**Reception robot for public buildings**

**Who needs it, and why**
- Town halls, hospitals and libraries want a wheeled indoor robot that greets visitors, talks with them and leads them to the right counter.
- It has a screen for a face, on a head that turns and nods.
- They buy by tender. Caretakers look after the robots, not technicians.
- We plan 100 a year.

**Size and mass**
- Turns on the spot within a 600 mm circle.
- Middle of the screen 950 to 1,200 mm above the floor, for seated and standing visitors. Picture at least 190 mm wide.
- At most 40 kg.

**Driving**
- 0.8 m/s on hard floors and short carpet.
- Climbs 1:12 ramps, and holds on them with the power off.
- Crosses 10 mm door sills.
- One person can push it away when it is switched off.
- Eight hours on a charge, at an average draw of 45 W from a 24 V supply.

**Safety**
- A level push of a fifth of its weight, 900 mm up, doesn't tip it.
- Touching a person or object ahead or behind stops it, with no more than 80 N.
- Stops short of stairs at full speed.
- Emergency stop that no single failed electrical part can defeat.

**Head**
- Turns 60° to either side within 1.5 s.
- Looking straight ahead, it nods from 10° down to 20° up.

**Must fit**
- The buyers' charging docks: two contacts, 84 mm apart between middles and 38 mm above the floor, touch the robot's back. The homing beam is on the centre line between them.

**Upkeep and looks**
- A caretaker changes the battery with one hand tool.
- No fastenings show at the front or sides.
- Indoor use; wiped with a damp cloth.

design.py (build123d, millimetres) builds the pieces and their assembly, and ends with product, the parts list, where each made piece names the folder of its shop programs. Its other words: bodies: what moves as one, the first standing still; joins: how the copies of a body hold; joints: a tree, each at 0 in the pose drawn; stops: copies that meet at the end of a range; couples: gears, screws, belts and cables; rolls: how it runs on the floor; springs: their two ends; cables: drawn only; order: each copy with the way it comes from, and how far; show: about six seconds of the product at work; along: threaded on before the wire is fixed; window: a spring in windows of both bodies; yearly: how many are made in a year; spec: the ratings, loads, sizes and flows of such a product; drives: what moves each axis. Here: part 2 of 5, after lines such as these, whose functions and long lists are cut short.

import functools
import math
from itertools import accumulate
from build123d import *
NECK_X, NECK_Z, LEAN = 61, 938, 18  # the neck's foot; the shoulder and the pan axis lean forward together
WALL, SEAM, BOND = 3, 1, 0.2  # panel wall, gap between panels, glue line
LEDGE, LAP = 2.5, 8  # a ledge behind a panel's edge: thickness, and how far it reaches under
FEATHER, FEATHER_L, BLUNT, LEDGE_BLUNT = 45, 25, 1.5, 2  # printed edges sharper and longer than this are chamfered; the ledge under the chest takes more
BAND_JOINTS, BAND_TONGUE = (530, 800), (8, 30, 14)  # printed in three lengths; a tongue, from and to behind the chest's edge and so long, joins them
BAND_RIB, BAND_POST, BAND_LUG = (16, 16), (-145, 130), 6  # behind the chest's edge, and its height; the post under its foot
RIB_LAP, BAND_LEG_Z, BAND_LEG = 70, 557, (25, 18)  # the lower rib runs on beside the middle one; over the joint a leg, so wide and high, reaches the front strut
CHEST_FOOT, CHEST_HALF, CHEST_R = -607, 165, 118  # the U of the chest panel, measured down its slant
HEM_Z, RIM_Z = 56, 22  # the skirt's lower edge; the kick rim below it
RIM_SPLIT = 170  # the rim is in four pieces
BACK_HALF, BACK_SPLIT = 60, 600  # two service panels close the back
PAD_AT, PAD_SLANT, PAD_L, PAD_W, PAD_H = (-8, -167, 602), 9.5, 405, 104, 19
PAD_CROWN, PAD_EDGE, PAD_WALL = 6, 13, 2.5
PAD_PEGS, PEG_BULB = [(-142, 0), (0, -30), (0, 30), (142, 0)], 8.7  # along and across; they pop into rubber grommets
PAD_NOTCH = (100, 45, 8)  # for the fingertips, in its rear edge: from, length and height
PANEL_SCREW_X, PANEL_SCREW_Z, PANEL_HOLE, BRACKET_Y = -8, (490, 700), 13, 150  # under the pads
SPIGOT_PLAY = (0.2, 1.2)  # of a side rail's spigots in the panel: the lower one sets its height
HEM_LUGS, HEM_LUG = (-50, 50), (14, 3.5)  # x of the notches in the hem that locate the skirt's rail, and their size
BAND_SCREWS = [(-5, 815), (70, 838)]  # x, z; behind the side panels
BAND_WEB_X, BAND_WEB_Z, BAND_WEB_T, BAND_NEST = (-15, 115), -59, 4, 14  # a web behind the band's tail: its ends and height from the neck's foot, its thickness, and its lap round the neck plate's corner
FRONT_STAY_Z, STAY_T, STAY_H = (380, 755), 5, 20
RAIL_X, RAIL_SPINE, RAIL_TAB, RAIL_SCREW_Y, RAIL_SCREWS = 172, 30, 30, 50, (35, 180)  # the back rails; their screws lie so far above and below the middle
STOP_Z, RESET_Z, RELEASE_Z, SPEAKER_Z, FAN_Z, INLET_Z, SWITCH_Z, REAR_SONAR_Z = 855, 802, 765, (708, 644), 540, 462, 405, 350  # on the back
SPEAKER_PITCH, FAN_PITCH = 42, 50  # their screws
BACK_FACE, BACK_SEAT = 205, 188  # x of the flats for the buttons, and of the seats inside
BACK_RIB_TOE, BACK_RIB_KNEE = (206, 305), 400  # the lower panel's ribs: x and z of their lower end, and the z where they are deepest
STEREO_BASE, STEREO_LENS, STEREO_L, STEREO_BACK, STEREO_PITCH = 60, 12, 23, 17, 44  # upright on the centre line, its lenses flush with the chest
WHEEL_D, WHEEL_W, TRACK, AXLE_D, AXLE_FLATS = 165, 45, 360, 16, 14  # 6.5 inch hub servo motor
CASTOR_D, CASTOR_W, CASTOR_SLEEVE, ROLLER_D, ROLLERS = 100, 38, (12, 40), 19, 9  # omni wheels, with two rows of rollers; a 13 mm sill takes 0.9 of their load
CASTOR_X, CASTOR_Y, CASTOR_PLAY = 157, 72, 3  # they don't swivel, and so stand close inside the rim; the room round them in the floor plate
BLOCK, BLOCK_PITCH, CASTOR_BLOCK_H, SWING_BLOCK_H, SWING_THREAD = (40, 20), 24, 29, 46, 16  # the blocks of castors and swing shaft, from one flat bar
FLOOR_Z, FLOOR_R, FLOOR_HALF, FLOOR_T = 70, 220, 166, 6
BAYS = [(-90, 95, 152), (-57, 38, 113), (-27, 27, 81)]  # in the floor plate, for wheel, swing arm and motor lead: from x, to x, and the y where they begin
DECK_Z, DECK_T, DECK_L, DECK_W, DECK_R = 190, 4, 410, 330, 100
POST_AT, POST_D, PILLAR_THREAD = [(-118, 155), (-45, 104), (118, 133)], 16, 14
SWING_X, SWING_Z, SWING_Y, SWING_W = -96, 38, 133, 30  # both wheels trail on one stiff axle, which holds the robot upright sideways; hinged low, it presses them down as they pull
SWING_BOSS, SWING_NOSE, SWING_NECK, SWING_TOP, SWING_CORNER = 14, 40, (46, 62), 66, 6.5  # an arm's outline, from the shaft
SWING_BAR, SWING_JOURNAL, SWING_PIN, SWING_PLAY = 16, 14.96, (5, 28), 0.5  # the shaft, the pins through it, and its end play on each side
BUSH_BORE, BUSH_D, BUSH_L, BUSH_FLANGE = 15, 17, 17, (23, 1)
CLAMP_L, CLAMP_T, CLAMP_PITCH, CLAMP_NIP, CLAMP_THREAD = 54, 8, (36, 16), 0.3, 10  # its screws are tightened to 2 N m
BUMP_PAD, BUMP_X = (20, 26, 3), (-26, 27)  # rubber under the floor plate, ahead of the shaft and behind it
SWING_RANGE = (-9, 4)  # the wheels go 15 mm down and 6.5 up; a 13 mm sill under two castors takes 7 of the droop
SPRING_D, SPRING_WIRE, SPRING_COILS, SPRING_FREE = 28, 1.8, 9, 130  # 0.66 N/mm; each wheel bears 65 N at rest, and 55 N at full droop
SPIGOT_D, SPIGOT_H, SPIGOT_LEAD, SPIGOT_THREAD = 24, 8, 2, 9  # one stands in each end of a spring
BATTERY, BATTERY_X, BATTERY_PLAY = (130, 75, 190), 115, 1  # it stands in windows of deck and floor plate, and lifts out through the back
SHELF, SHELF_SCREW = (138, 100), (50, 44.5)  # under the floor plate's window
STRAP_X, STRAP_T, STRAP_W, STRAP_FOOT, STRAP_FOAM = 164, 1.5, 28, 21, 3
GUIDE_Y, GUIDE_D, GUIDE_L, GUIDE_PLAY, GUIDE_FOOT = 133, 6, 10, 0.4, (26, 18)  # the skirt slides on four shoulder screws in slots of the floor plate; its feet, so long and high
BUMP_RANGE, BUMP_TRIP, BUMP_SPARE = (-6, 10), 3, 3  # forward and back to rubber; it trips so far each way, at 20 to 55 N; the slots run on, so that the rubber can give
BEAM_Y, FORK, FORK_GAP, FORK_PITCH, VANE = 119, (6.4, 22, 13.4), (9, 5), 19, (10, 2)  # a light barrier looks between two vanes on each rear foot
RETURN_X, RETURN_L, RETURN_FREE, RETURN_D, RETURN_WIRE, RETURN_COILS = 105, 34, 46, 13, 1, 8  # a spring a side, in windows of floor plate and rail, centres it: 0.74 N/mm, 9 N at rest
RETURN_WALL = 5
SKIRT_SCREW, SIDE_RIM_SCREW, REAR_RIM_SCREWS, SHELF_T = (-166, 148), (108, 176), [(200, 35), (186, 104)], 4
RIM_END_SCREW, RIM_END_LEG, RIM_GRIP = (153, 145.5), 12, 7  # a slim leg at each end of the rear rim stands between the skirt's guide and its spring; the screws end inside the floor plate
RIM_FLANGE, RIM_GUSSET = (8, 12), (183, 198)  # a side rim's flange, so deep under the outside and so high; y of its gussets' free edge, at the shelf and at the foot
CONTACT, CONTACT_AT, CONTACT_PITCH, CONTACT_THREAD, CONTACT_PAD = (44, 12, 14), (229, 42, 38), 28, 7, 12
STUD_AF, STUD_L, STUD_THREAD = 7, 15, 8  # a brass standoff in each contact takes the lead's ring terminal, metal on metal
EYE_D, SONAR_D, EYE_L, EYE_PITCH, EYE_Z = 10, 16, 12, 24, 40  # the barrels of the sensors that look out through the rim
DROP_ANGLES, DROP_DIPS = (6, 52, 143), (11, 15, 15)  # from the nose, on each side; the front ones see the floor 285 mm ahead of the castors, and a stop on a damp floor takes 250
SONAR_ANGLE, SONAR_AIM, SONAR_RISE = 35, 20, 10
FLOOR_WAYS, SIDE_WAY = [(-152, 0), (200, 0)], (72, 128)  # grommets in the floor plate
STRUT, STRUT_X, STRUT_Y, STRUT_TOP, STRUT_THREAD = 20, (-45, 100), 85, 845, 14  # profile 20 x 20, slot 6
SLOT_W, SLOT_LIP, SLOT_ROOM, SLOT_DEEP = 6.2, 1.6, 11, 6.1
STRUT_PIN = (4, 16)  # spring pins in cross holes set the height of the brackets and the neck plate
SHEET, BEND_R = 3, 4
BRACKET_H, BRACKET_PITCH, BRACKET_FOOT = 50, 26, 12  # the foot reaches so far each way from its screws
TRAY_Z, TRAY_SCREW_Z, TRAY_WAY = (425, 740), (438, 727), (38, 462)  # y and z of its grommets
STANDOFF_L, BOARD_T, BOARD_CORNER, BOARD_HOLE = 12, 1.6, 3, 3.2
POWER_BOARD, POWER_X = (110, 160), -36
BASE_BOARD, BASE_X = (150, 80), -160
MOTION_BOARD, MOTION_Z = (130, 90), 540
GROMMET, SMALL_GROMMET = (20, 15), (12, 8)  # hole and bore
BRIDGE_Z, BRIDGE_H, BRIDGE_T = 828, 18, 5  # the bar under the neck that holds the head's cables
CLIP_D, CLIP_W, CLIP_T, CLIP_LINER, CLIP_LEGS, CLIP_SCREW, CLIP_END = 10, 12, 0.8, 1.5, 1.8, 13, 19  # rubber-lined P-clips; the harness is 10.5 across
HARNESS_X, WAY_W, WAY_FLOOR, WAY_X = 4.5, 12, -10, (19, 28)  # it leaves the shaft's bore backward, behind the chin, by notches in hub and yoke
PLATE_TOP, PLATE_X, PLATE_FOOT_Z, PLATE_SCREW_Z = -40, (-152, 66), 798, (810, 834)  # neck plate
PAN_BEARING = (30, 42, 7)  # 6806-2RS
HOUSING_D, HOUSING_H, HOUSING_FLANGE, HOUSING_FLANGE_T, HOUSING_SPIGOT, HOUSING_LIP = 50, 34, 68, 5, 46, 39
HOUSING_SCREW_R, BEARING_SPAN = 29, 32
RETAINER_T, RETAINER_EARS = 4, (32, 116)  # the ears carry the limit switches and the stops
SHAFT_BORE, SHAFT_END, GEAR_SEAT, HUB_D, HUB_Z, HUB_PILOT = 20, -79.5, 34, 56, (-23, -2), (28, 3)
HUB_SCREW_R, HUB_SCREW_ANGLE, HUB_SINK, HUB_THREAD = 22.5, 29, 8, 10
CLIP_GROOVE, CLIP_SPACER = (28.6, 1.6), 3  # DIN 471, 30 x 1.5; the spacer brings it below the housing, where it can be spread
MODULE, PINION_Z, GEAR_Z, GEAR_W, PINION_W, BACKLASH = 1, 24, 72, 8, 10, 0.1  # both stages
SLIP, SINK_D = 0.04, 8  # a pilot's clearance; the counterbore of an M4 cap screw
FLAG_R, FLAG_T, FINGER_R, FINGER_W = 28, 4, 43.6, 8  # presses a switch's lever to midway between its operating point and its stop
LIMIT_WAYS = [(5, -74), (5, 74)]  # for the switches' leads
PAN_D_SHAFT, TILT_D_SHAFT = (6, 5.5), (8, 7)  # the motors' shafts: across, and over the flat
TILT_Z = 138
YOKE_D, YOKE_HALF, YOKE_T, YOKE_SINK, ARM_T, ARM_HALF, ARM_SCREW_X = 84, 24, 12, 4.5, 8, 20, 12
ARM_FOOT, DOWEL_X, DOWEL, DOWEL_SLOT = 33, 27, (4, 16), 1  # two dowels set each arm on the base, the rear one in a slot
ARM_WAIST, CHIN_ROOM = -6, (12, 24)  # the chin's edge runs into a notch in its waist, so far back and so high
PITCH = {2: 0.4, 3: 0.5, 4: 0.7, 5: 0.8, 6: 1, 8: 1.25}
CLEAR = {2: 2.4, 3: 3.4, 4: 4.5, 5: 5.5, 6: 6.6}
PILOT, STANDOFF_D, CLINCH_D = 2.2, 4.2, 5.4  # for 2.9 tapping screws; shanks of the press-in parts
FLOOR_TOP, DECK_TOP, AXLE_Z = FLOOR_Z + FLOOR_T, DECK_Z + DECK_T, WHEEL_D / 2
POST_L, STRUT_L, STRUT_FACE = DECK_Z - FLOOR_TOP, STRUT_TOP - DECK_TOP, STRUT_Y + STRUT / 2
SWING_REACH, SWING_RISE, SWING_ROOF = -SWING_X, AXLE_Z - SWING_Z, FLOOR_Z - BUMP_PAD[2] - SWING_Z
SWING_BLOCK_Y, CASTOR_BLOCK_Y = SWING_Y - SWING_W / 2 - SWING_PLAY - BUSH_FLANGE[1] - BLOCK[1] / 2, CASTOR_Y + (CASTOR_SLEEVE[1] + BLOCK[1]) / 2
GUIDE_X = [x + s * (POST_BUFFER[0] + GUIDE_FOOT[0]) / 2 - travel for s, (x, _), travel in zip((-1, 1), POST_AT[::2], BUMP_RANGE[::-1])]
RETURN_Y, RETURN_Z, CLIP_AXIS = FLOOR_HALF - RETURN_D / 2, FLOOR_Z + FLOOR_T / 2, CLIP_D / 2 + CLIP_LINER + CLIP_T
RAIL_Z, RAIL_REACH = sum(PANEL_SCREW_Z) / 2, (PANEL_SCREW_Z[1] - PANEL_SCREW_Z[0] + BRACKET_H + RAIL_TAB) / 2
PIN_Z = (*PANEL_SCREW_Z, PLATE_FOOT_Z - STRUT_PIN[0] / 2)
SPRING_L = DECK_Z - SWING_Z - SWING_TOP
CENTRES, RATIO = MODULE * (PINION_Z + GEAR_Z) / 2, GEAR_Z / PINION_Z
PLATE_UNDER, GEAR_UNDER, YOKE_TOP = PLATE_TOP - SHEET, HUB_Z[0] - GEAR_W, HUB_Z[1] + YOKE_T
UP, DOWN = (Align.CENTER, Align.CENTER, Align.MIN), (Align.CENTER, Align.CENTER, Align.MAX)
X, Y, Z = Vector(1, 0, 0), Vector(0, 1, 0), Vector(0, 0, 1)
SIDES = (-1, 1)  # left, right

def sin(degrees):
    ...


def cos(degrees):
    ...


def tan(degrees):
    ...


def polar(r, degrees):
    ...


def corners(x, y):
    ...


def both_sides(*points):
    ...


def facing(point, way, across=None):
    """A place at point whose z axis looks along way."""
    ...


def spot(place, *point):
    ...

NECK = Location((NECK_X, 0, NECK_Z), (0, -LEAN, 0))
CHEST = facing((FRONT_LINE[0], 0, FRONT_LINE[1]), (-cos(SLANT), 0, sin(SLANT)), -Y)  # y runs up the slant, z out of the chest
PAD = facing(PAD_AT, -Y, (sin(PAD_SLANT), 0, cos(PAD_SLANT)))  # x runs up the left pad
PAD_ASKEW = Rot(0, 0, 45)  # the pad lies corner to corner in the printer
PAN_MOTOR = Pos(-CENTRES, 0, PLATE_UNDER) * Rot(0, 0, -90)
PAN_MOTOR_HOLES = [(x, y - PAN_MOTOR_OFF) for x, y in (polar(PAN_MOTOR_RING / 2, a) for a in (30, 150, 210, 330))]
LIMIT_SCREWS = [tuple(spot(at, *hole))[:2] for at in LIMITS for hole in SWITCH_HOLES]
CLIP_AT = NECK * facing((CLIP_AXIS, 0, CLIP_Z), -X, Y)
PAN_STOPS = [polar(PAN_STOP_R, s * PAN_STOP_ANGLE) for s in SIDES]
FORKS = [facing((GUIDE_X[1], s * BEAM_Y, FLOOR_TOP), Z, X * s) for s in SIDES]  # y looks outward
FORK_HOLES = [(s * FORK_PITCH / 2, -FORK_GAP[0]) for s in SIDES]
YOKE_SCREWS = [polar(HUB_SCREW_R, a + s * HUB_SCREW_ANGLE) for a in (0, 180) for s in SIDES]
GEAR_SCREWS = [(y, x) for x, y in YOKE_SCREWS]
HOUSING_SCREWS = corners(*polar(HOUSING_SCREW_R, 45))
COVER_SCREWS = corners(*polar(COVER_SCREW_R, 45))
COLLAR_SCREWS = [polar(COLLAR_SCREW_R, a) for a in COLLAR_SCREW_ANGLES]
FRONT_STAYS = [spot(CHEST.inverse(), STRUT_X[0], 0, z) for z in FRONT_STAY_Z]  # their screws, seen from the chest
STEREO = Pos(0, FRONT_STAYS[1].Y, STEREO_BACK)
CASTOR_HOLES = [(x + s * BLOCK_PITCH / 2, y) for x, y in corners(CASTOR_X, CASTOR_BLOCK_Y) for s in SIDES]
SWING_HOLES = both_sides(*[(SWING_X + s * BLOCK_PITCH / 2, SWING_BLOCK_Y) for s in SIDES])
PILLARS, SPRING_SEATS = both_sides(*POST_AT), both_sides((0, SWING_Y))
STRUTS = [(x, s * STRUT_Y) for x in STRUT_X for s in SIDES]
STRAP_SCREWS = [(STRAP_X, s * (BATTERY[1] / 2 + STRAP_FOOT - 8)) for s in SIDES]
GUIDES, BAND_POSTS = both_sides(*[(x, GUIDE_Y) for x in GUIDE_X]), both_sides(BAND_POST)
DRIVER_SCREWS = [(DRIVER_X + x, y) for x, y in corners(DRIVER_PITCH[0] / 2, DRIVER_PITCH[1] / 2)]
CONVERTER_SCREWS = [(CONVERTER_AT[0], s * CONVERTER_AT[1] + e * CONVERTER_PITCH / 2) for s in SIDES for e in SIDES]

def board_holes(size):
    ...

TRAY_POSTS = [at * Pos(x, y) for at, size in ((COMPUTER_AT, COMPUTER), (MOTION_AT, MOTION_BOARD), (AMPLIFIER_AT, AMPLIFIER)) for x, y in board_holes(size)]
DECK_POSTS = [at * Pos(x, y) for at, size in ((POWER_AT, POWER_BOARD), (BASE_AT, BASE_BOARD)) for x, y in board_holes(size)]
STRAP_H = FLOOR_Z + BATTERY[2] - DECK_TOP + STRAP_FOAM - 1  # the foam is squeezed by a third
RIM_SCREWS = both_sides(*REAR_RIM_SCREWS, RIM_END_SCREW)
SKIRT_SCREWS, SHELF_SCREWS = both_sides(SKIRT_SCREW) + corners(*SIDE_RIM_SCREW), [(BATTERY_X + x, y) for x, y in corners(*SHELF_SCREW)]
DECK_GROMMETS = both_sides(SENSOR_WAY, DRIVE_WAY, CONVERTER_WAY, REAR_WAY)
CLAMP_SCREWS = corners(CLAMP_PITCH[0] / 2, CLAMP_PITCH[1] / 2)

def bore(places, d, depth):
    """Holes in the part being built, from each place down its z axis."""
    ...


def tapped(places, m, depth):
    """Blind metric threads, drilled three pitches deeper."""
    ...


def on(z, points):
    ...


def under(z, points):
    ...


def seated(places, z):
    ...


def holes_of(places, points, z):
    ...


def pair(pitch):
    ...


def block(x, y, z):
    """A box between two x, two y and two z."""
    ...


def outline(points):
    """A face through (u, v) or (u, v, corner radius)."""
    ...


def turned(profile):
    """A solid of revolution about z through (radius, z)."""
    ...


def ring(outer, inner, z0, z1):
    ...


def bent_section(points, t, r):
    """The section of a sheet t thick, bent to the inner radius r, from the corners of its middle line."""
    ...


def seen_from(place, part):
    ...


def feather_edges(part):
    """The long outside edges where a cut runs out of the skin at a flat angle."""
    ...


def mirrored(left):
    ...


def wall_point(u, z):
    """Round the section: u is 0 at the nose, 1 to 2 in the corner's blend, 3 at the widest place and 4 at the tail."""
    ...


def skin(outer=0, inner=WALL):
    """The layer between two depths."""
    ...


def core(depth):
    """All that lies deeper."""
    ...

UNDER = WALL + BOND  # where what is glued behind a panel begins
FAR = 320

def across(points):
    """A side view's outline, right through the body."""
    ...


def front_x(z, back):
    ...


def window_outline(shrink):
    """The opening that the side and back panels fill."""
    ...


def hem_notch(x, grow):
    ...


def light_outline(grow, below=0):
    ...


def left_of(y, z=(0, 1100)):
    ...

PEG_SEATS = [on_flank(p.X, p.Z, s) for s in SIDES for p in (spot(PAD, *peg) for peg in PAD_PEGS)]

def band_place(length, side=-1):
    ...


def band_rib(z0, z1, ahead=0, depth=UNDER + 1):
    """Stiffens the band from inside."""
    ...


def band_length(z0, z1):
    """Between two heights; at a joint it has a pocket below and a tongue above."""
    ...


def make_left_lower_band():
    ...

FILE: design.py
@functools.cache
def make_left_middle_band():
    (wide, high), face = BAND_LEG, -STRUT_FACE - 0.05
    top, x0, x1 = BAND_LEG_Z + high / 2, STRUT_X[0] + STRUT / 2 - wide, STRUT_X[0] + STRUT / 2
    rib, flank = front_x(top, BAND_RIB[0] + WALL / 2), -CHEST_HALF - LAP
    with BuildPart() as leg:  # a web from the rib, and a slotted tab on the strut
        with BuildSketch(Plane.XY.offset(top)):
            add(outline([(x1, face), (x0, face), (rib, face - 35), (rib, flank), (rib + wide, flank), (rib + wide, face - 50), (x1, face - STAY_T)]))
        extrude(amount=STAY_T, dir=Z)
        add(block((x0, x1), (face, face - STAY_T), (top - high, top)))
        add(core(UNDER + 0.5), mode=Mode.INTERSECT)
        with BuildSketch(Plane((STRUT_X[0], face, BAND_LEG_Z), X, -Y)):
            SlotCenterToCenter(3, CLEAR[5])
        extrude(amount=STAY_T, mode=Mode.SUBTRACT)
    with BuildPart() as band:
        add(band_length(*BAND_JOINTS))
        add(band_rib(BAND_JOINTS[0] + BAND_TONGUE[2] + 2, BAND_JOINTS[1] - 2))
        add(leg.part)
    return seen_from(band_place("middle"), band.part)


@functools.cache
def make_left_top_band():
    seats = [facing((x, -STRUT_FACE - SHEET, z), -Y, X) for x, z in BAND_SCREWS]
    with BuildPart() as legs:  # they reach in to the neck plate
        with Locations(*seats):
            Cylinder(7, 80, align=UP)
            Box(3, 32, 80, align=(Align.CENTER, Align.MIN, Align.MIN))
        add(core(UNDER + 0.5), mode=Mode.INTERSECT)
    (x0, x1), x, y = BAND_WEB_X, PLATE_X[1] + SEAM / 2, -STRUT_FACE - SHEET - SEAM / 2
    with BuildPart() as web:  # it stiffens the tail, and passes a push on it to the neck plate
        with BuildSketch(Plane(NECK).offset(BAND_WEB_Z)):
            add(outline([(x0, -CHEST_HALF), (FAR, -CHEST_HALF), (FAR, -SEAM), (x1, -SEAM), (x, y + BAND_NEST), (x, y, 1), (x - BAND_NEST, y)]))
        extrude(amount=BAND_WEB_T)
        add(core(UNDER + 0.5), mode=Mode.INTERSECT)
    with BuildPart() as band:
        add(band_length(BAND_JOINTS[1], 1100))
        add(legs.part)
        add(web.part)
        bore([at * Pos(0, 0, 80) for at in seats], 9, 80 - 4)
        bore([at * Pos(0, 0, 80) for at in seats], CLEAR[4], 80)
    return seen_from(band_place("top"), band.part)


def make_right_lower_band():
    return mirrored(make_left_lower_band())


def make_right_middle_band():
    return mirrored(make_left_middle_band())


def make_right_top_band():
    return mirrored(make_left_top_band())


def pillow(inset):
    """The pad's body: a crowned section with a round edge, run along a slot."""
    half, high, run = PAD_W / 2 - inset, PAD_H - inset, PAD_L - PAD_W
    with BuildSketch() as section:
        with BuildLine():
            Polyline((0, high), (0, -15 - inset), (half, -15 - inset), (half, high - PAD_CROWN))
            TangentArc((0, high), (half, high - PAD_CROWN), tangent=(1, 0))
        make_face()
        fillet(section.vertices().group_by(Axis.X)[-1].sort_by(Axis.Y)[-1], PAD_EDGE - inset)
    with BuildPart() as body:
        for s in SIDES:
            start = Plane((s * run / 2, 0, 0), (0, -s, 0), (-s, 0, 0))
            with BuildSketch(start):
                add(section.sketch)
            revolve(axis=Axis(start.origin, Z), revolution_arc=180)
            with BuildSketch(start):
                add(section.sketch)
            extrude(amount=run)
    return body.part


@functools.cache
def make_left_pad():
    neck, bulb = SMALL_GROMMET[1] / 2, PEG_BULB / 2
    with BuildPart() as pegs:
        for seat in PEG_SEATS[:len(PAD_PEGS)]:
            at = Pos((PAD.inverse() * seat).position)
            root, catch = PAD_H - PAD_WALL / 2 - PAD_CROWN * (2 * at.position.Y / PAD_W) ** 2 - at.position.Z, -WALL - 2
            add(at * turned([(0, root), (neck + 1.5, root), (neck, 3), (neck, catch), (bulb, catch - 1), (bulb, catch - 2), (neck - 1.5, catch - 6), (0, catch - 6)]))
    with BuildPart() as pad:
        with Locations(PAD_ASKEW):
            add(pillow(0))
            add(pillow(PAD_WALL), mode=Mode.SUBTRACT)
            add(PAD.inverse() * core(-BOND / 2), mode=Mode.SUBTRACT)
            add(block((PAD_NOTCH[0], sum(PAD_NOTCH[:2])), (-PAD_W, -PAD_W / 4), (-PAD_H, PAD_NOTCH[2])), mode=Mode.SUBTRACT)
            add(pegs.part)
    return pad.part


def make_right_pad():
    return mirrored(make_left_pad())


@functools.cache
def make_left_light():
    """A diffuser, sunk in the slot, with a flange behind the side panel."""
    with BuildPart() as relief:
        add(skin(0, UNDER))
        add(across(light_outline(2 * LAP, -3 * LAP)), mode=Mode.INTERSECT)
        add(across(light_outline(-SEAM / 4, -LAP)), mode=Mode.SUBTRACT)
    with BuildPart() as light:
        add(skin(WALL / 2, UNDER + LEDGE))
        add(left_of(-BACK_HALF), mode=Mode.INTERSECT)
        add(across(light_outline(LAP, SEAM / 2)), mode=Mode.INTERSECT)
        add(relief.part, mode=Mode.SUBTRACT)
    return light.part


def make_right_light():
    return mirrored(make_left_light())


@functools.cache
def make_left_led_strip():
    with BuildPart() as strip:
        add(skin(UNDER + LEDGE + BOND / 2, UNDER + 2 * LEDGE))
        add(left_of(-BACK_HALF), mode=Mode.INTERSECT)
        add(across(light_outline(0, SEAM)), mode=Mode.INTERSECT)
    return strip.part


def make_right_led_strip():
    return mirrored(make_left_led_strip())


@functools.cache
def make_left_side_rail():
    """Glued behind the side panel, and located by two spigots in its holes; its screws lie under the pad."""
    z0, z1 = PANEL_SCREW_Z
    seats = [facing((PANEL_SCREW_X, -BRACKET_Y, z), -Y) for z in PANEL_SCREW_Z]
    with BuildPart() as spigots:
        for seat, play in zip(seats, SPIGOT_PLAY):
            with Locations(seat):
                Cylinder((PANEL_HOLE - play) / 2, 40, align=UP)
        add(core(WALL / 2), mode=Mode.INTERSECT)
    with BuildPart() as rail:
        add(block((PANEL_SCREW_X - 14, PANEL_SCREW_X + 14), (-BRACKET_Y - 9, -200), (z0 - 15, z1 + 15)))
        with Locations(*seats):
            Cylinder(9, 40, align=UP)
        add(core(UNDER), mode=Mode.INTERSECT)
        add(spigots.part)
        bore([at * Pos(0, 0, 40) for at in seats], 9, 40 - 4)
        bore([at * Pos(0, 0, 40) for at in seats], CLEAR[4], 40)
    return rail.part


def make_right_side_rail():
    return mirrored(make_left_side_rail())


@functools.cache
def make_left_skirt_rail():
    """Glued in the skirt, with two lugs in the hem's notches. Two feet slide on the floor plate and meet the buffers, two jaws hold the spring, and three feet carry the rims."""
    (front, side), (long, high), (reach, thin) = SKIRT_SCREW, GUIDE_FOOT, VANE
    toe, top, vane_z, jaw = -GUIDE_Y + 8, FLOOR_TOP + high + 2, FLOOR_TOP + FORK[2] / 2, RETURN_D / 2 + BOND
    guides, screws = GUIDES[::2], SKIRT_SCREWS[::2]
    with BuildPart() as lugs:
        for at in HEM_LUGS:
            add(across(hem_notch(at, -BOND / 2)))
        add(left_of(-FLOOR_HALF, (HEM_Z, top)), mode=Mode.INTERSECT)
        add(skin(WALL / 2, UNDER + 1), mode=Mode.INTERSECT)
    with BuildPart() as jaws:
        add(block((RETURN_X - RETURN_WALL, RETURN_X + RETURN_L + RETURN_WALL), (-RETURN_Y + jaw, -FAR + 5), (RETURN_Z - jaw - WALL, RETURN_Z + jaw + WALL)))
        add(block((0, FAR), (0, -FLOOR_HALF - 1), (FLOOR_Z - GUIDE_PLAY, FLOOR_TOP + GUIDE_PLAY)), mode=Mode.SUBTRACT)
    with BuildPart() as rail:
        add(block((front - 8, GUIDE_X[1] + long / 2 + 1), (-side + 8, -FAR), (HEM_Z, top)))
        add(core(UNDER + WALL), mode=Mode.SUBTRACT)
        for x in GUIDE_X:
            add(block((x - long / 2, x + long / 2), (toe, -FAR + 5), (FLOOR_TOP, FLOOR_TOP + high)))
        for s in SIDES:
            add(block((GUIDE_X[1] + s * BUMP_TRIP, GUIDE_X[1] + s * long / 2), (toe, toe + reach), (vane_z - thin / 2, vane_z + thin / 2)))
        for x, y in screws:
            add(block((x - 7, x + 7), (y + 7, -FAR + 5), (HEM_Z, FLOOR_Z - 3)))
        add(jaws.part)
        add(core(UNDER), mode=Mode.INTERSECT)
        add(lugs.part)
        add(block((RETURN_X, RETURN_X + RETURN_L), (-RETURN_Y + jaw, -RETURN_Y - jaw), (RETURN_Z - jaw, RETURN_Z + jaw)), mode=Mode.SUBTRACT)
        bore(under(FLOOR_TOP, guides), GUIDE_D + BOND, GUIDE_L - FLOOR_T - GUIDE_PLAY)
        bore(under(FLOOR_TOP, guides), 6, 15)
        bore(under(HEM_Z, screws), 5, 10)
    return rail.part


def make_right_skirt_rail():
    return mirrored(make_left_skirt_rail())


def front_stay(screw):
    """A bow that nests in the chest panel's corners, and is glued there; two slotted arms reach back to the front struts."""
    y, inner = screw.Y, STRUT_FACE + 0.05
    with BuildPart() as stay:
        add(block((-CHEST_HALF, CHEST_HALF), (y - STAY_H / 2, y + STAY_H / 2), (LAP + 3, 60)))
        add(CHEST.inverse() * core(UNDER + LEDGE + 1), mode=Mode.SUBTRACT)
        for s in SIDES:
            add(block((s * inner, s * (inner + STAY_T)), (y - STAY_H / 2 + 1, y + STAY_H / 2 - 1), (screw.Z - 10, 55)))
        add(block((-inner - 1, inner + 1), (y - STAY_H / 2 + 1, y + STAY_H / 2 - 1), (STEREO_BACK - STAY_T, STEREO_BACK)))
        add(CHEST.inverse() * core(UNDER), mode=Mode.INTERSECT)
        with BuildSketch(Plane((0, y, screw.Z), Z, X)):
            SlotCenterToCenter(3, CLEAR[5])
        extrude(amount=inner + STAY_T, both=True, mode=Mode.SUBTRACT)
    return stay.part


def make_lower_stay():
    return front_stay(FRONT_STAYS[0])


def make_upper_stay():
    with BuildPart() as stay:
        add(front_stay(FRONT_STAYS[1]))
        with Locations(STEREO):
            Box(24, 70, STAY_T, align=DOWN)  # the stereo camera's cradle, and the way to it
            Box(26, 70, 40, align=UP, mode=Mode.SUBTRACT)
        bore([STEREO * Pos(0, s * STEREO_PITCH / 2) for s in SIDES], CLEAR[3], STAY_T)
    return stay.part


def on_back(x, z, y=0):
    return facing((x, y, z), X, Y)


def back_panel(z0, z1):
    """A service panel; four screws hold it to the back rails, and it comes off straight backward."""
    half = BACK_HALF - SEAM / 2
    seats = [at for at in RAIL_SEATS if z0 < at.position.Z < z1]
    with BuildPart() as bosses:
        with Locations(*seats):
            Cylinder(6.5, 40, align=UP)
        add(core(WALL / 2), mode=Mode.INTERSECT)
    with BuildPart() as panel:
        add(skin())
        add(block((STRUT_X[1], FAR), (-half, half), (z0, z1)), mode=Mode.INTERSECT)
        add(across(window_outline(SEAM / 2)), mode=Mode.INTERSECT)
        add(bosses.part)
        bore(seated(seats, 40), 8.5, 40 - 4)
        bore(seated(seats, 40), CLEAR[4], 40)
    return panel.part


def lookout(angle, z, rise, heading=None):
    """The seat of a sensor whose barrel ends just inside the skin, so many degrees round from the nose to the right; it looks outward, or along its heading."""
    low, high = 0, 4
    for _ in range(30):
        u = (low + high) / 2
        point = wall_point(u, z)
        low, high = (u, high) if math.degrees(math.atan2(point.Y, -point.X)) < abs(angle) else (low, u)
    aim = Vector(-cos(heading or angle) * cos(rise), sin(heading or angle) * cos(rise), sin(rise))
    skew = EYE_PITCH / 2 * tan(abs(angle - (heading or angle)))
    return facing(wall_point(math.copysign(u, angle), z) - aim * (EYE_L + 1 + skew), aim, Z.cross(aim).normalized())


RAIL_SEATS = [on_back(RAIL_X, RAIL_Z + e * z, s * RAIL_SCREW_Y) for s in SIDES for z in RAIL_SCREWS for e in SIDES]
DROPS = [lookout(s * angle, EYE_Z, -dip) for angle, dip in zip(DROP_ANGLES, DROP_DIPS) for s in SIDES]
SONARS = [lookout(s * SONAR_ANGLE, EYE_Z, SONAR_RISE, s * SONAR_AIM) for s in SIDES] + [lookout(180, REAR_SONAR_Z, 0)]
DOCK_EYE = lookout(180, EYE_Z, 0)


def sensor_seats(places, d):
    """Blocks inside the panel being built, each with a hole for a sensor's barrel and two for its screws."""
    with BuildPart() as blocks:
        with Locations(*places):
            Box(EYE_PITCH + 7, d + 4, 2 * EYE_L, align=UP)
        add(core(WALL / 2), mode=Mode.INTERSECT)
    add(blocks.part)
    bore(seated(places, 2 * EYE_L), d + 0.4, 2 * EYE_L)
    bore(holes_of(places, pair(EYE_PITCH), 9), PILOT, 9)


def button_seat(z, flat, hole, t):
    """A flat in the back panel being built, t thick, for a panel switch."""
    with Locations(on_back(BACK_FACE, z)):
        Cylinder(flat / 2, LAP, align=DOWN)
    bore([on_back(BACK_FACE + LAP, z)], flat, LAP)
    bore([on_back(BACK_FACE - t, z)], flat - 6, LAP)
    bore([on_back(BACK_FACE, z)], hole, LAP)


def grille(z, side, duct, pitch):
    """A square seat inside the back panel being built, with a duct and slots through the wall."""
    with BuildPart() as seat:
        with Locations(on_back(BACK_SEAT, z)):
            Box(side, side, 30, align=UP)
            Cylinder(duct / 2, 30, align=UP, mode=Mode.SUBTRACT)
        add(core(WALL / 2), mode=Mode.INTERSECT)
    add(seat.part)
    bore([on_back(BACK_SEAT + 10.5, z + b, a) for a, b in corners(pitch / 2, pitch / 2)], PILOT, 10.5)
    with BuildSketch(Plane(on_back(BACK_SEAT, z))) as slots:
        for k in range(-3, 4):
            with Locations((0, k * duct / 8)):
                SlotOverall(2 * math.sqrt((duct / 2 - 2) ** 2 - (k * duct / 8) ** 2), 3.5)
    extrude(slots.sketch, amount=30, mode=Mode.SUBTRACT)


def make_upper_back_panel():
    with BuildPart() as panel:
        add(back_panel(BACK_SPLIT + SEAM / 2, 1000))
        button_seat(STOP_Z, 52, 22.3, 3)
        for z in (RESET_Z, RELEASE_Z):
            button_seat(z, 30, 16.2, 3)
        for z in SPEAKER_Z:
            grille(z, 54, 50, SPEAKER_PITCH)
    return panel.part


def make_lower_back_panel():
    (x, z), top = BACK_RIB_TOE, RAIL_Z - RAIL_SCREWS[0]
    with BuildPart() as ribs:  # one across the foot, and one up each row of screws into their bosses
        with BuildSketch(*[Plane.XZ.offset(s * RAIL_SCREW_Y) for s in SIDES]):
            add(outline([(x, z), (FAR, z), (FAR, top), (RAIL_X + SEAM, top), (RAIL_X + SEAM, BACK_RIB_KNEE)]))
        extrude(amount=WALL / 2, both=True)
        add(block((x, FAR), (-RAIL_SCREW_Y, RAIL_SCREW_Y), (z, z + WALL)))
        add(core(WALL / 2), mode=Mode.INTERSECT)
        bore(seated(RAIL_SEATS, 40), 10, 40)
    with BuildPart() as panel:
        add(back_panel(200, BACK_SPLIT - SEAM / 2))
        add(ribs.part)
        button_seat(SWITCH_Z, 38, 23, 2)
        button_seat(INLET_Z, 32, 16.2, 2)
        grille(FAN_Z, 62, 57, FAN_PITCH)
        sensor_seats(SONARS[2:], SONAR_D)
    return panel.part


def kick_rim(zone, shelf):
    """A length of the rim under the skirt, with its shelves."""
    top = HEM_Z - SEAM
    with BuildPart() as rim:
        add(skin())
        add(block(*zone, (RIM_Z, top)), mode=Mode.INTERSECT)
        chamfer(feather_edges(rim.part), BLUNT)
        for x, y in shelf:
            add(block(x, y, (top - SHELF_T, top)) & core(WALL / 2))
    return rim.part


def rim_bosses(points):
    """On the shelves of the rim being built, for its screws into the skirt's rails."""
    with Locations(*on(HEM_Z - SEAM, points)):
        Cylinder(6, SEAM, align=UP)
    bore(on(HEM_Z, points), CLEAR[4], SEAM + SHELF_T)


def make_bumper():
    """The front of the rim ties the skirt's halves together and slides with them."""
    x, y = SKIRT_SCREW
    with BuildPart() as bumper:
        add(kick_rim(((-FAR, 0), (-RIM_SPLIT, RIM_SPLIT)), [((-FAR, x + 8), (s * (y - 8), s * (y + 8))) for s in SIDES]))
        rim_bosses(SKIRT_SCREWS[:2])
        sensor_seats(DROPS[:2], EYE_D)
        sensor_seats(SONARS[:2], SONAR_D)
    return bumper.part

def make_rear_rim():
    """It takes the dock's knocks, and so stands on six legs under the floor plate."""
    face, middle, z = CONTACT_AT
    legs, ends = both_sides(*REAR_RIM_SCREWS), both_sides(RIM_END_SCREW)
    with BuildPart() as shelves:  # those at the ends point outward, clear of the drop sensors
        with Locations(*[facing((x, y, HEM_Z - SEAM), Z, (x, y, 0)) for x, y in ends]):
            add(block((-7.5, 40), (-7.5, 7.5), (-SHELF_T, 0)))
        add(core(WALL / 2), mode=Mode.INTERSECT)
    with BuildPart() as rim:
        add(kick_rim(((0, FAR), (-RIM_SPLIT, RIM_SPLIT)), [((x - 7.5, FAR), (y - 7.5, y + 7.5)) for x, y in legs]))
        add(shelves.part)
        for points, d in ((legs, 14), (ends, RIM_END_LEG)):
            with Locations(*on(FLOOR_Z, points)):
                Cylinder(d / 2, FLOOR_Z - HEM_Z + 2, align=DOWN)
        bore(on(FLOOR_Z, RIM_SCREWS), CLEAR[4], 30)
        bore(on(FLOOR_Z - RIM_GRIP, RIM_SCREWS), SINK_D, 30)
        sensor_seats([*DROPS[4:], DOCK_EYE], EYE_D)
        for s in SIDES:  # pads for the charging contacts
            with Locations(on_back(face, z, s * middle)):
                Box(CONTACT[0] + 6, CONTACT[1] + 6, CONTACT_PAD, align=DOWN)
                Box(CONTACT[0] + 2 * BOND, CONTACT[1] + 2 * BOND, LAP, align=UP, mode=Mode.SUBTRACT)
            bore([on_back(face, z, s * middle + e * CONTACT_PITCH / 2) for e in SIDES], CLEAR[3], CONTACT_PAD)
            bore([on_back(face - 4, z, s * middle + e * CONTACT_PITCH / 2) for e in SIDES] + [on_back(face, z, s * middle)], 9, CONTACT_PAD)
    return rim.part


@functools.cache
def make_left_rim():
    """It hangs on the skirt's rail, and slides with it; a flange and two gussets carry a kick to its screws."""
    (x, y), (deep, high), (upper, lower) = SIDE_RIM_SCREW, RIM_FLANGE, RIM_GUSSET
    zone, top = ((-FAR, FAR), (-FAR, -RIM_SPLIT - SEAM)), HEM_Z - SEAM
    with BuildPart() as ribs:
        add(block(*zone, (top - high, top)))
        add(core(deep), mode=Mode.SUBTRACT)
        with BuildSketch(*[Plane.YZ.offset(s * x) for s in SIDES]):
            add(outline([(-FAR, RIM_Z + 2), (-lower, RIM_Z + 2), (-upper, top - SHELF_T), (-FAR, top - SHELF_T)]))
        extrude(amount=SHELF_T / 2, both=True)
        add(core(WALL / 2), mode=Mode.INTERSECT)
    with BuildPart() as rim:
        add(kick_rim(zone, [((s * x - 7, s * x + 7), (-FAR, -y + 7)) for s in SIDES]))
        add(ribs.part)
        rim_bosses([(s * x, -y) for s in SIDES])
        sensor_seats(DROPS[2:3], EYE_D)
    return rim.part


def make_right_rim():
    return mirrored(make_left_rim())


# ================================================================ chassis
def battery_window():
    """In the sketch being built."""
    with Locations((BATTERY_X, 0)):
        RectangleRounded(BATTERY[0] + 2 * BATTERY_PLAY, BATTERY[1] + 2 * BATTERY_PLAY, 4, mode=Mode.SUBTRACT)


def make_floor_plate():
    stroke = BUMP_RANGE[1] - BUMP_RANGE[0] + 2 * BUMP_SPARE
    with BuildPart() as plate:
        with BuildSketch():
            Circle(FLOOR_R)
            Rectangle(2 * FLOOR_R, 2 * FLOOR_HALF, mode=Mode.INTERSECT)
            for x0, x1, y in BAYS:
                with Locations(*both_sides(((x0 + x1) / 2, y + FLOOR_R / 2))):
                    RectangleRounded(x1 - x0, FLOOR_R, 6, mode=Mode.SUBTRACT)
            with Locations(*corners(CASTOR_X + CASTOR_D / 2, CASTOR_Y)):
                RectangleRounded(2 * CASTOR_D, CASTOR_W + 2 * CASTOR_PLAY, 4, mode=Mode.SUBTRACT)
            battery_window()
            with Locations(*[(x + sum(BUMP_RANGE) / 2, y) for x, y in GUIDES]):
                SlotCenterToCenter(stroke, GUIDE_D + GUIDE_PLAY, mode=Mode.SUBTRACT)
            for s in SIDES:  # a window for each of the bumper's springs, with a lead-in
                floor, mouth = s * (RETURN_Y - RETURN_D / 2 - BOND), s * FLOOR_HALF
                add(outline([(RETURN_X - 1, mouth), (RETURN_X, mouth - s), (RETURN_X, floor, 1), (RETURN_X + RETURN_L, floor, 1), (RETURN_X + RETURN_L, mouth - s), (RETURN_X + RETURN_L + 1, mouth)][::s]), mode=Mode.SUBTRACT)
        extrude(amount=FLOOR_T)
        bore(on(FLOOR_T, FLOOR_WAYS + both_sides(SIDE_WAY)), GROMMET[0], FLOOR_T)
        bore(on(FLOOR_T, PILLARS + SWING_HOLES), CLEAR[6], FLOOR_T)
        bore(on(FLOOR_T, CASTOR_HOLES), 6, FLOOR_T)  # tapped, as are the rest
        bore(on(FLOOR_T, SHELF_SCREWS), 5, FLOOR_T)
        bore(on(FLOOR_T, RIM_SCREWS + DRIVER_SCREWS + CONVERTER_SCREWS), 4, FLOOR_T)
        bore(on(FLOOR_T, [tuple(spot(at, *hole))[:2] for at in FORKS for hole in FORK_HOLES]), 3, FLOOR_T)
    return plate.part


def make_battery_shelf():
    with BuildPart() as shelf:
        with BuildSketch():
            RectangleRounded(*SHELF, 6)
        extrude(amount=SHEET)
        bore(on(SHEET, corners(*SHELF_SCREW)), CLEAR[5], SHEET)
    return shelf.part


def make_deck():
    with BuildPart() as deck:
        with BuildSketch():
            RectangleRounded(DECK_L, DECK_W, DECK_R)
            battery_window()
        extrude(amount=DECK_T)
        bore(on(DECK_T, DECK_GROMMETS), GROMMET[0], DECK_T)
        bore(on(DECK_T, PILLARS + BAND_POSTS), CLEAR[6], DECK_T)
        bore(on(DECK_T, STRUTS), CLEAR[5], DECK_T)
        bore(on(DECK_T, [(at.position.X, at.position.Y) for at in DECK_POSTS]), STANDOFF_D, DECK_T)
        bore(on(DECK_T, STRAP_SCREWS + SPRING_SEATS), CLINCH_D, DECK_T)
    return deck.part


def make_post():
    """Turned, and tapped M6 at both ends."""
    with BuildPart() as post:
        Cylinder(POST_D / 2, POST_L, align=UP)
        chamfer(post.edges().filter_by(GeomType.CIRCLE), 0.5)
        tapped([Pos(0, 0, POST_L), Rot(180, 0, 0)], 6, PILLAR_THREAD)
    return post.part


def make_castor_block():
    """It hangs under z = 0; a screw holds the castor's sleeve against its side."""
    with BuildPart() as hanger:
        Box(*BLOCK, CASTOR_BLOCK_H, align=DOWN)
        bore(on(0, pair(BLOCK_PITCH)), CLEAR[6], CASTOR_BLOCK_H)
        bore([facing((0, BLOCK[1] / 2, CASTOR_D / 2 - FLOOR_Z), Y)], 8, BLOCK[1])  # tapped
    return hanger.part


def make_swing_block():
    """It hangs under z = 0; the bush goes in from +y."""
    mouth = facing((0, BLOCK[1] / 2, SWING_Z - FLOOR_Z), Y)
    with BuildPart() as hanger:
        Box(*BLOCK, SWING_BLOCK_H, align=DOWN)
        tapped(on(0, pair(BLOCK_PITCH)), 6, SWING_THREAD)
        bore([mouth], BUSH_D, BLOCK[1])
        with Locations(mouth):
            Cone(BUSH_D / 2, BUSH_D / 2 + 0.5, 0.5, align=DOWN, mode=Mode.SUBTRACT)
    return hanger.part


def swing_journal():
    """From the shaft's end to its shoulder."""
    r, end, shoulder = SWING_JOURNAL / 2, SWING_Y + SWING_W / 2, SWING_BLOCK_Y - BLOCK[1] / 2
    return [(r - 0.8, end), (r, end - 0.8), (r, shoulder), (SWING_BAR / 2, shoulder)]


def make_swing_shaft():
    """It ties the arms together, so that the wheels rise and fall as one."""
    half = swing_journal()
    with BuildPart() as shaft:
        add(turned([(0, half[0][1]), *half, *[(r, -z) for r, z in half[::-1]], (0, -half[0][1])]))
        bore([facing((SWING_BAR / 2, 0, s * SWING_Y), X) for s in SIDES], SWING_PIN[0], SWING_BAR)
    return shaft.part


def swing_outline():
    """An arm seen from the left, about the shaft. Each slope of its roof lies flat on a pad at one end of the swing."""
    (droop, rise), (front, back) = SWING_RANGE, SWING_NECK
    tail, seat = SWING_REACH + CLAMP_L / 2, SWING_RISE - AXLE_FLATS / 2 + CLAMP_NIP

    def roof(x, angle):
        return x, SWING_ROOF / cos(angle) - x * tan(angle)

    ridge = polar(SWING_ROOF / cos((rise - droop) / 2), 90 - (rise + droop) / 2)
    return outline([
        (*roof(-SWING_NOSE, droop), 2), (-SWING_NOSE, SWING_BOSS, 6), (-SWING_BOSS, -SWING_BOSS, SWING_BOSS), (SWING_BOSS, -SWING_BOSS, SWING_BOSS), (back, 10, 15), (back, seat, SWING_CORNER),
        (tail, seat), (tail, SWING_TOP, 6), (front + 20, SWING_TOP, 15), (front, SWING_TOP - 20, 15), (*roof(front, rise), SWING_CORNER), ridge])


def axle_slot():
    with BuildSketch() as slot:
        with Locations((SWING_REACH, SWING_RISE + AXLE_FLATS / 2)):
            RectangleRounded(AXLE_D + 0.2, 2 * AXLE_D, 4, align=(Align.CENTER, Align.MAX))
    return slot.sketch


def make_swing_arm():
    """The motor's axle lies with its flats between the slot's roof and the clamp; the spring stands over it."""
    middle, seat = SWING_W / 2, SWING_RISE - AXLE_FLATS / 2 + CLAMP_NIP
    with BuildPart() as arm:
        extrude(swing_outline(), amount=SWING_W, dir=Z)
        extrude(axle_slot(), amount=SWING_W, mode=Mode.SUBTRACT)
        bore([Pos(0, 0, SWING_W)], BUSH_BORE, SWING_W)
        with Locations(Pos(0, 0, SWING_W), Rot(180, 0, 0)):
            Cone(BUSH_BORE / 2, BUSH_BORE / 2 + 0.5, 0.5, align=DOWN, mode=Mode.SUBTRACT)
        bore([facing((0, -SWING_BOSS, middle), -Y)], SWING_PIN[0], SWING_BOSS + SWING_ROOF + 1)
        tapped([facing((SWING_REACH + x, seat, middle + z), -Y) for x, z in CLAMP_SCREWS], 5, CLAMP_THREAD)
        tapped([facing((SWING_REACH, SWING_TOP, middle), Y)], 4, SPIGOT_THREAD)
    return arm.part


def make_axle_clamp():
    with BuildPart() as clamp:
        with BuildSketch():
            RectangleRounded(CLAMP_L, SWING_W, 3)
        extrude(amount=CLAMP_T)
        bore(on(CLAMP_T, CLAMP_SCREWS), CLEAR[5], CLAMP_T)
    return clamp.part


def make_spring():
    return ring(SPRING_D, SPRING_D - 2 * SPRING_WIRE, 0, SPRING_L)


def make_spring_spigot():
    with BuildPart() as spigot:
        add(ring(SPIGOT_D, CLEAR[4], 0, SPIGOT_H))
        chamfer(spigot.faces().sort_by(Axis.Z)[-1].outer_wire().edges(), SPIGOT_LEAD)
    return spigot.part


def make_bump_pad():
    with BuildPart() as pad:
        with BuildSketch():
            RectangleRounded(*BUMP_PAD[:2], 2)
        extrude(amount=BUMP_PAD[2])
    return pad.part


def make_bumper_spring():
    return ring(RETURN_D, RETURN_D - 2 * RETURN_WIRE, 0, RETURN_L)


def make_battery_strap():
    """A hat over the pack, held down by two thumb screws."""
    t, top = STRAP_T, STRAP_H + STRAP_T / 2
    y, foot = BATTERY[1] / 2 + BATTERY_PLAY + t / 2, BATTERY[1] / 2 + STRAP_FOOT
    with BuildPart() as strap:
        with BuildSketch(Plane.YZ):
            add(bent_section([(-foot, t / 2), (-y, t / 2), (-y, top), (y, top), (y, t / 2), (foot, t / 2)], t, t))
        extrude(amount=STRAP_W / 2, both=True)
        bore(on(t, [(0, y) for _, y in STRAP_SCREWS]), CLEAR[4], t)
    return strap.part


def make_battery_pad():
    with BuildPart() as pad:
        with BuildSketch():
            RectangleRounded(STRAP_W - 4, BATTERY[1] - 15, 4)
        extrude(amount=STRAP_FOAM)
    return pad.part


def make_charge_contact():
    with BuildPart() as contact:
        with BuildSketch():
            RectangleRounded(*CONTACT[:2], 3)
        extrude(amount=CONTACT[2])
        chamfer(contact.edges().group_by(Axis.Z)[-1], 1)
        tapped(under(0, pair(CONTACT_PITCH)), 3, CONTACT_THREAD)
        tapped(under(0, [(0, 0)]), 4, STUD_THREAD + 1)
    return contact.part


# ================================================================ torso frame
def strut_outline():
    """Profile 20 x 20 with four slots 6."""
    half, floor = STRUT / 2, SLOT_ROOM / 2 - 2.7
    slot = [(SLOT_W / 2, 0), (SLOT_W / 2, SLOT_LIP), (SLOT_ROOM / 2, SLOT_LIP), (SLOT_ROOM / 2, SLOT_DEEP - 2.7), (floor, SLOT_DEEP)]
    side = [(1 - half, 0)] + [(-w, d) for w, d in slot] + slot[::-1] + [(half - 1, 0)]
    return [((half - d) * cos(a) - w * sin(a), (half - d) * sin(a) + w * cos(a)) for a in (0, 90, 180, 270) for w, d in side]


def make_strut():
    with BuildPart() as strut:
        with BuildSketch():
            Polygon(*strut_outline(), align=None)
            Circle((5 - PITCH[5]) / 2, mode=Mode.SUBTRACT)
        extrude(amount=STRUT_L)
        bore([Rot(180, 0, 0)], 5, STRUT_THREAD)  # tapped
        bore([facing((0, STRUT / 2, z - DECK_TOP), Y) for z in PIN_Z], STRUT_PIN[0], STRUT)
    return strut.part


def make_shell_bracket():
    """A hat on the outer faces of two struts, about their middle; the side panel is screwed to its crown."""
    half, t, rise = (STRUT_X[1] - STRUT_X[0]) / 2, SHEET, BRACKET_Y - STRUT_FACE
    foot, leg = half + BRACKET_FOOT, half - BRACKET_FOOT - t / 2
    with BuildPart() as bracket:
        with BuildSketch(Plane.XZ):
            add(bent_section([(-foot, t / 2), (-leg, t / 2), (-leg, rise - t / 2), (leg, rise - t / 2), (leg, t / 2), (foot, t / 2)], t, BEND_R))
        extrude(amount=BRACKET_H / 2, both=True)
        bore(on(t, corners(half, BRACKET_PITCH / 2)), CLEAR[5], t)
        bore(on(t, pair(2 * half)), STRUT_PIN[0] + 0.5, t)
        bore([Pos(PANEL_SCREW_X - sum(STRUT_X) / 2, 0, rise)], CLINCH_D, t)
    return bracket.part


def make_back_rail():
    """An angle on a rear strut, its two tabs above and below the brackets; it takes the back panels' screws, and its bend backs the side panel."""
    t, reach, inward = SHEET, RAIL_X - STRUT_X[1], STRUT_FACE - RAIL_SCREW_Y
    nuts = [e * z for z in RAIL_SCREWS for e in SIDES]
    with BuildPart() as rail:
        with BuildSketch(Plane.XZ):
            add(bent_section([(reach - RAIL_SPINE, t / 2), (reach - t / 2, t / 2), (reach - t / 2, -RAIL_SPINE / 2)], t, BEND_R))
        extrude(amount=max(nuts) + 10, both=True)
        with BuildSketch():
            with Locations(*[(-STRUT / 2, e * RAIL_REACH) for e in SIDES]):
                RectangleRounded(reach, RAIL_TAB, 4, align=(Align.MIN, Align.CENTER))
        extrude(amount=t)
        with BuildSketch(Plane.YZ.offset(reach)):
            with Locations(*[(y, -inward - 8) for y in nuts]):
                RectangleRounded(20, inward, 4, align=(Align.CENTER, Align.MIN))
        extrude(amount=-t)
        bore(on(t, [(0, e * RAIL_REACH) for e in SIDES]), CLEAR[5], t)
        bore([facing((reach, y, -inward), X) for y in nuts], CLINCH_D, t)
    return rail.part


def make_tray():
    """Carries the computer in front, and the motion board and amplifier behind."""
    height, middle = TRAY_Z[1] - TRAY_Z[0], sum(TRAY_Z) / 2
    with BuildPart() as tray:
        with BuildSketch():
            RectangleRounded(2 * STRUT_FACE - 2, height, 6)
        extrude(amount=SHEET)
        bore(on(SHEET, [(s * STRUT_Y, z - middle) for s in SIDES for z in TRAY_SCREW_Z]), CLEAR[5], SHEET)
        bore(on(SHEET, [(-at.position.Y, at.position.Z - middle) for at in TRAY_POSTS]), STANDOFF_D, SHEET)
        bore(on(SHEET, [(s * TRAY_WAY[0], TRAY_WAY[1] - middle) for s in SIDES]), GROMMET[0], SHEET)
    return tray.part


def make_cable_bridge():
    """Across the rear struts; its pad carries the clip that keeps the pan's twist off the plugs."""
    x = STRUT_X[1] + STRUT / 2
    with BuildPart() as bridge:
        with Locations(CLIP_AT * Pos(CLIP_SCREW / 2, 0)):
            Box(CLIP_SCREW + 16, CLIP_W + 3, 17, align=DOWN)
        add(block((x, x + BRIDGE_T), (-STRUT_FACE + 1, STRUT_FACE - 1), (BRIDGE_Z - BRIDGE_H / 2, BRIDGE_Z + BRIDGE_H / 2)))
        bore([facing((x + BRIDGE_T, s * STRUT_Y, BRIDGE_Z), X) for s in SIDES], CLEAR[5], BRIDGE_T)
        bore([CLIP_AT * Pos(CLIP_SCREW, 0)], 6, 10)
    return bridge.part


def make_neck_plate():
    """A channel that slopes with the shoulder, its flanges on the outer faces of the struts."""
    (x0, x1), y, knee = PLATE_X, STRUT_FACE + SHEET / 2, PLATE_TOP - 20
    into_neck = NECK.inverse()
    heel = spot(into_neck, STRUT_X[1] + 14, 0, PLATE_FOOT_Z)
    toe = (x0, heel.Z + (heel.X - x0) * tan(LEAN), 5)
    with BuildPart() as plate:
        with BuildSketch(Plane.YZ.offset(x0)):
            add(bent_section([(-y, knee), (-y, PLATE_TOP - SHEET / 2), (y, PLATE_TOP - SHEET / 2), (y, knee)], SHEET, BEND_R))
        extrude(amount=x1 - x0)
        with BuildSketch(Plane.XZ.offset(y), Plane.XZ.offset(-y)):
            add(outline([toe, (heel.X, heel.Z, 5), (x1, knee), (x0, knee)]))
        extrude(amount=SHEET / 2, both=True)
        bore([into_neck * facing((x, FAR, z), Y) for x in STRUT_X for z in PLATE_SCREW_Z], CLEAR[5], 2 * FAR)
        bore([into_neck * facing((x, FAR, z), Y) for x, z in BAND_SCREWS], CLINCH_D, 2 * FAR)
        bore([Pos(0, 0, PLATE_TOP)], HOUSING_SPIGOT + 0.3, SHEET)
        bore(on(PLATE_TOP, HOUSING_SCREWS + PAN_STOPS), CLEAR[4], SHEET)
        bore([Pos(-CENTRES, 0, PLATE_TOP)], 12.3, SHEET)  # the gear motor's boss
        bore([PAN_MOTOR * at for at in on(SHEET, PAN_MOTOR_HOLES)], CLEAR[3], SHEET)
        bore(on(PLATE_TOP, LIMIT_WAYS), SMALL_GROMMET[0], SHEET)
        bore(on(PLATE_TOP, COVER_SCREWS), CLINCH_D, SHEET)
    return plate.part


def circuit_board(size):
    with BuildPart() as board:
        with BuildSketch():
            RectangleRounded(*size, BOARD_CORNER)
        extrude(amount=BOARD_T)
        bore(on(BOARD_T, board_holes(size)), BOARD_HOLE, BOARD_T)
    return board.part


def make_power_board():
    return circuit_board(POWER_BOARD)


def make_base_board():
    return circuit_board(BASE_BOARD)


def make_motion_board():
    return circuit_board(MOTION_BOARD)


# ================================================================ pan axis; heights as in the neck
def make_pan_housing():
    """Seats two 6806 bearings."""
    foot, flange, seat = PLATE_TOP - HOUSING_H, PLATE_UNDER - HOUSING_FLANGE_T, PAN_BEARING[1] / 2
    with BuildPart() as housing:
        add(turned([
            (HOUSING_LIP / 2, foot), (HOUSING_D / 2 - 1, foot), (HOUSING_D / 2, foot + 1), (HOUSING_D / 2, flange), (HOUSING_FLANGE / 2, flange),
            (HOUSING_FLANGE / 2, PLATE_UNDER), (HOUSING_SPIGOT / 2, PLATE_UNDER), (HOUSING_SPIGOT / 2, PLATE_TOP - 0.5), (HOUSING_SPIGOT / 2 - 0.5, PLATE_TOP),
            (seat + 0.5, PLATE_TOP), (seat, PLATE_TOP - 0.5), (seat, PLATE_TOP - BEARING_SPAN), (HOUSING_LIP / 2, PLATE_TOP - BEARING_SPAN)]))
        bore(on(PLATE_UNDER, HOUSING_SCREWS), CLEAR[4], HOUSING_FLANGE_T)
    return housing.part


def make_bearing_spacer():
    return ring(PAN_BEARING[1] - 0.1, HOUSING_LIP - 1, 0, BEARING_SPAN - 2 * PAN_BEARING[2])


def make_clip_spacer():
    return ring(PAN_BEARING[0] + 4, PAN_BEARING[0] + 0.1, 0, CLIP_SPACER)


def make_bearing_retainer():
    with BuildPart() as retainer:
        with BuildSketch():
            Circle(HOUSING_FLANGE / 2)
            RectangleRounded(*RETAINER_EARS, 4)
            Circle(HOUSING_LIP / 2, mode=Mode.SUBTRACT)
        extrude(amount=RETAINER_T)
        bore(on(RETAINER_T, HOUSING_SCREWS + PAN_STOPS), 4, RETAINER_T)  # tapped, as are the next
        bore(on(RETAINER_T, LIMIT_SCREWS), 2, RETAINER_T)
    return retainer.part


def cable_way(reach):
    """A slot from the pan axis backward."""
    with BuildSketch() as way:
        with Locations(((reach - WAY_W / 2) / 2, 0)):
            SlotOverall(reach + WAY_W / 2, WAY_W)
    return way.sketch


def make_pan_shaft():
    """Hollow for the head's cables; the gear is screwed under its hub and the yoke on top."""
    journal, groove, clip, seat = PAN_BEARING[0] / 2, CLIP_GROOVE[0] / 2, PLATE_TOP - BEARING_SPAN - CLIP_SPACER, (GEAR_SEAT - SLIP) / 2
    (under, top), pilot, inner = HUB_Z, (HUB_PILOT[0] - SLIP) / 2, SHAFT_BORE / 2
    tip = top + HUB_PILOT[1]
    with BuildPart() as shaft:
        add(turned([
            (inner, SHAFT_END + 1), (inner + 1, SHAFT_END), (journal - 0.5, SHAFT_END), (journal, SHAFT_END + 0.5), (journal, clip - CLIP_GROOVE[1]),
            (groove, clip - CLIP_GROOVE[1]), (groove, clip), (journal, clip), (journal, PLATE_TOP), (seat - 0.3, PLATE_TOP), (seat, PLATE_TOP + 0.3), (seat, under),
            (HUB_D / 2, under), (HUB_D / 2, top), (pilot, top), (pilot, tip - 0.5), (pilot - 0.5, tip), (inner + 1, tip), (inner, tip - 1)]))
        bore(on(top, GEAR_SCREWS), CLEAR[4], top - under)
        bore(on(top, GEAR_SCREWS), SINK_D, HUB_SINK)
        tapped(on(top, YOKE_SCREWS), 4, HUB_THREAD)
        extrude(cable_way(WAY_X[0]).moved(Pos(0, 0, WAY_FLOOR)), amount=tip - WAY_FLOOR, mode=Mode.SUBTRACT)
    return shaft.part


def gear_teeth(teeth):
    """Involute teeth of 20 degrees, one of them on +x."""
    pitch = MODULE * teeth / 2
    base, root, tip = pitch * cos(20), pitch - 1.25 * MODULE, pitch + MODULE

    def half_angle(r):
        pressure = math.acos(min(base / r, 1))
        return math.degrees((math.pi * MODULE / 2 - BACKLASH) / (2 * pitch) + tan(20) - math.radians(20) - math.tan(pressure) + pressure)

    with BuildLine() as tooth:
        for s in SIDES:
            ThreePointArc(*[polar(r, s * half_angle(r)) for r in (root, pitch, tip)])
        Line(*[polar(tip, s * half_angle(tip)) for s in SIDES])
        Line(polar(root, half_angle(root)), polar(root, 360 / teeth - half_angle(root)))
    return Face(Wire([edge.rotate(Axis.Z, 360 * k / teeth) for k in range(teeth) for edge in tooth.edges()]))


def make_pan_gear():
    with BuildPart() as gear:
        extrude(gear_teeth(GEAR_Z), amount=GEAR_W, dir=Z)
        bore([Pos(0, 0, GEAR_W)], GEAR_SEAT, GEAR_W)
        bore(on(GEAR_W, GEAR_SCREWS), CLEAR[4], GEAR_W)
    return gear.part


def d_section(d, flat):
    """A motor's shaft, its flat toward +x."""
    with BuildSketch() as section:
        Circle(d / 2)
        with Locations((flat, 0)):
            Rectangle(d, d, mode=Mode.SUBTRACT)
    return section.sketch


def pinion(d, flat):
    """The shaft's flat drives it, and retaining compound keeps it on."""
    with BuildPart() as gear:
        extrude(gear_teeth(PINION_Z), amount=PINION_W, dir=Z)
        extrude(d_section(d + SLIP, flat + SLIP), amount=PINION_W, mode=Mode.SUBTRACT)
    return gear.part


def make_pan_pinion():
    return pinion(*PAN_D_SHAFT)


def make_pan_flag():
    """The nut plate of the gear's screws; its finger trips the limit switches and meets the buffers."""
    with BuildPart() as flag:
        with BuildSketch():
            Circle(FLAG_R)
            RectangleRounded(FINGER_R, FINGER_W, 2, align=(Align.MIN, Align.CENTER))
            Circle(GEAR_SEAT / 2 + 0.2, mode=Mode.SUBTRACT)
        extrude(amount=FLAG_T)
        bore(on(FLAG_T, GEAR_SCREWS), 4, FLAG_T)  # tapped
    return flag.part

# ================================================================ tilt axis
def make_yoke_base():
    with BuildPart() as base:
        with BuildSketch():
            Circle(YOKE_D / 2)
            Rectangle(YOKE_D, 2 * YOKE_HALF, mode=Mode.INTERSECT)
            Circle(SHAFT_BORE / 2, mode=Mode.SUBTRACT)
        extrude(amount=YOKE_T)
        chamfer(base.faces().sort_by(Axis.Z)[-1].inner_wires()[0].edges(), 1)
        extrude(cable_way(WAY_X[1]), amount=YOKE_T, mode=Mode.SUBTRACT)
        bore([Rot(180, 0, 0)], HUB_PILOT[0], HUB_PILOT[1] + 0.5)
        bore(on(YOKE_T, YOKE_SCREWS), CLEAR[4], YOKE_T)
        bore(on(YOKE_T, YOKE_SCREWS), SINK_D, YOKE_SINK)
        bore(on(YOKE_T, COLLAR_SCREWS), CLEAR[3], YOKE_T)
        tapped([facing((x, y, YOKE_T / 2), Y * y) for x, y in corners(ARM_SCREW_X, YOKE_HALF)], 5, 9)
        bore([facing((x, y, YOKE_T / 2), Y * y) for x, y in corners(DOWEL_X, YOKE_HALF)], DOWEL[0], DOWEL[1] - ARM_T + 1)
    return base.part


def arm_outline(reach=ARM_FOOT, knee=None, shoulder=None):
    """Up from its foot; at the back it reaches out between two heights, if it has to."""
    top, r, foot, (deep, high) = TILT_Z + ARM_HALF - 2, ARM_HALF - 2, HUB_Z[1], CHIN_ROOM
    return outline([
        (-ARM_FOOT, foot), (ARM_FOOT, foot), *[(ARM_FOOT, knee, 20), (reach, shoulder, 8)] * (reach > ARM_FOOT), (reach, top, 8), (-ARM_HALF, top, r),
        (-ARM_HALF, 70, 20), (ARM_WAIST, 35, 20), (ARM_WAIST, high, 3), (deep, high, 6.5), (deep, YOKE_TOP, 6.5), (-ARM_FOOT, YOKE_TOP)])
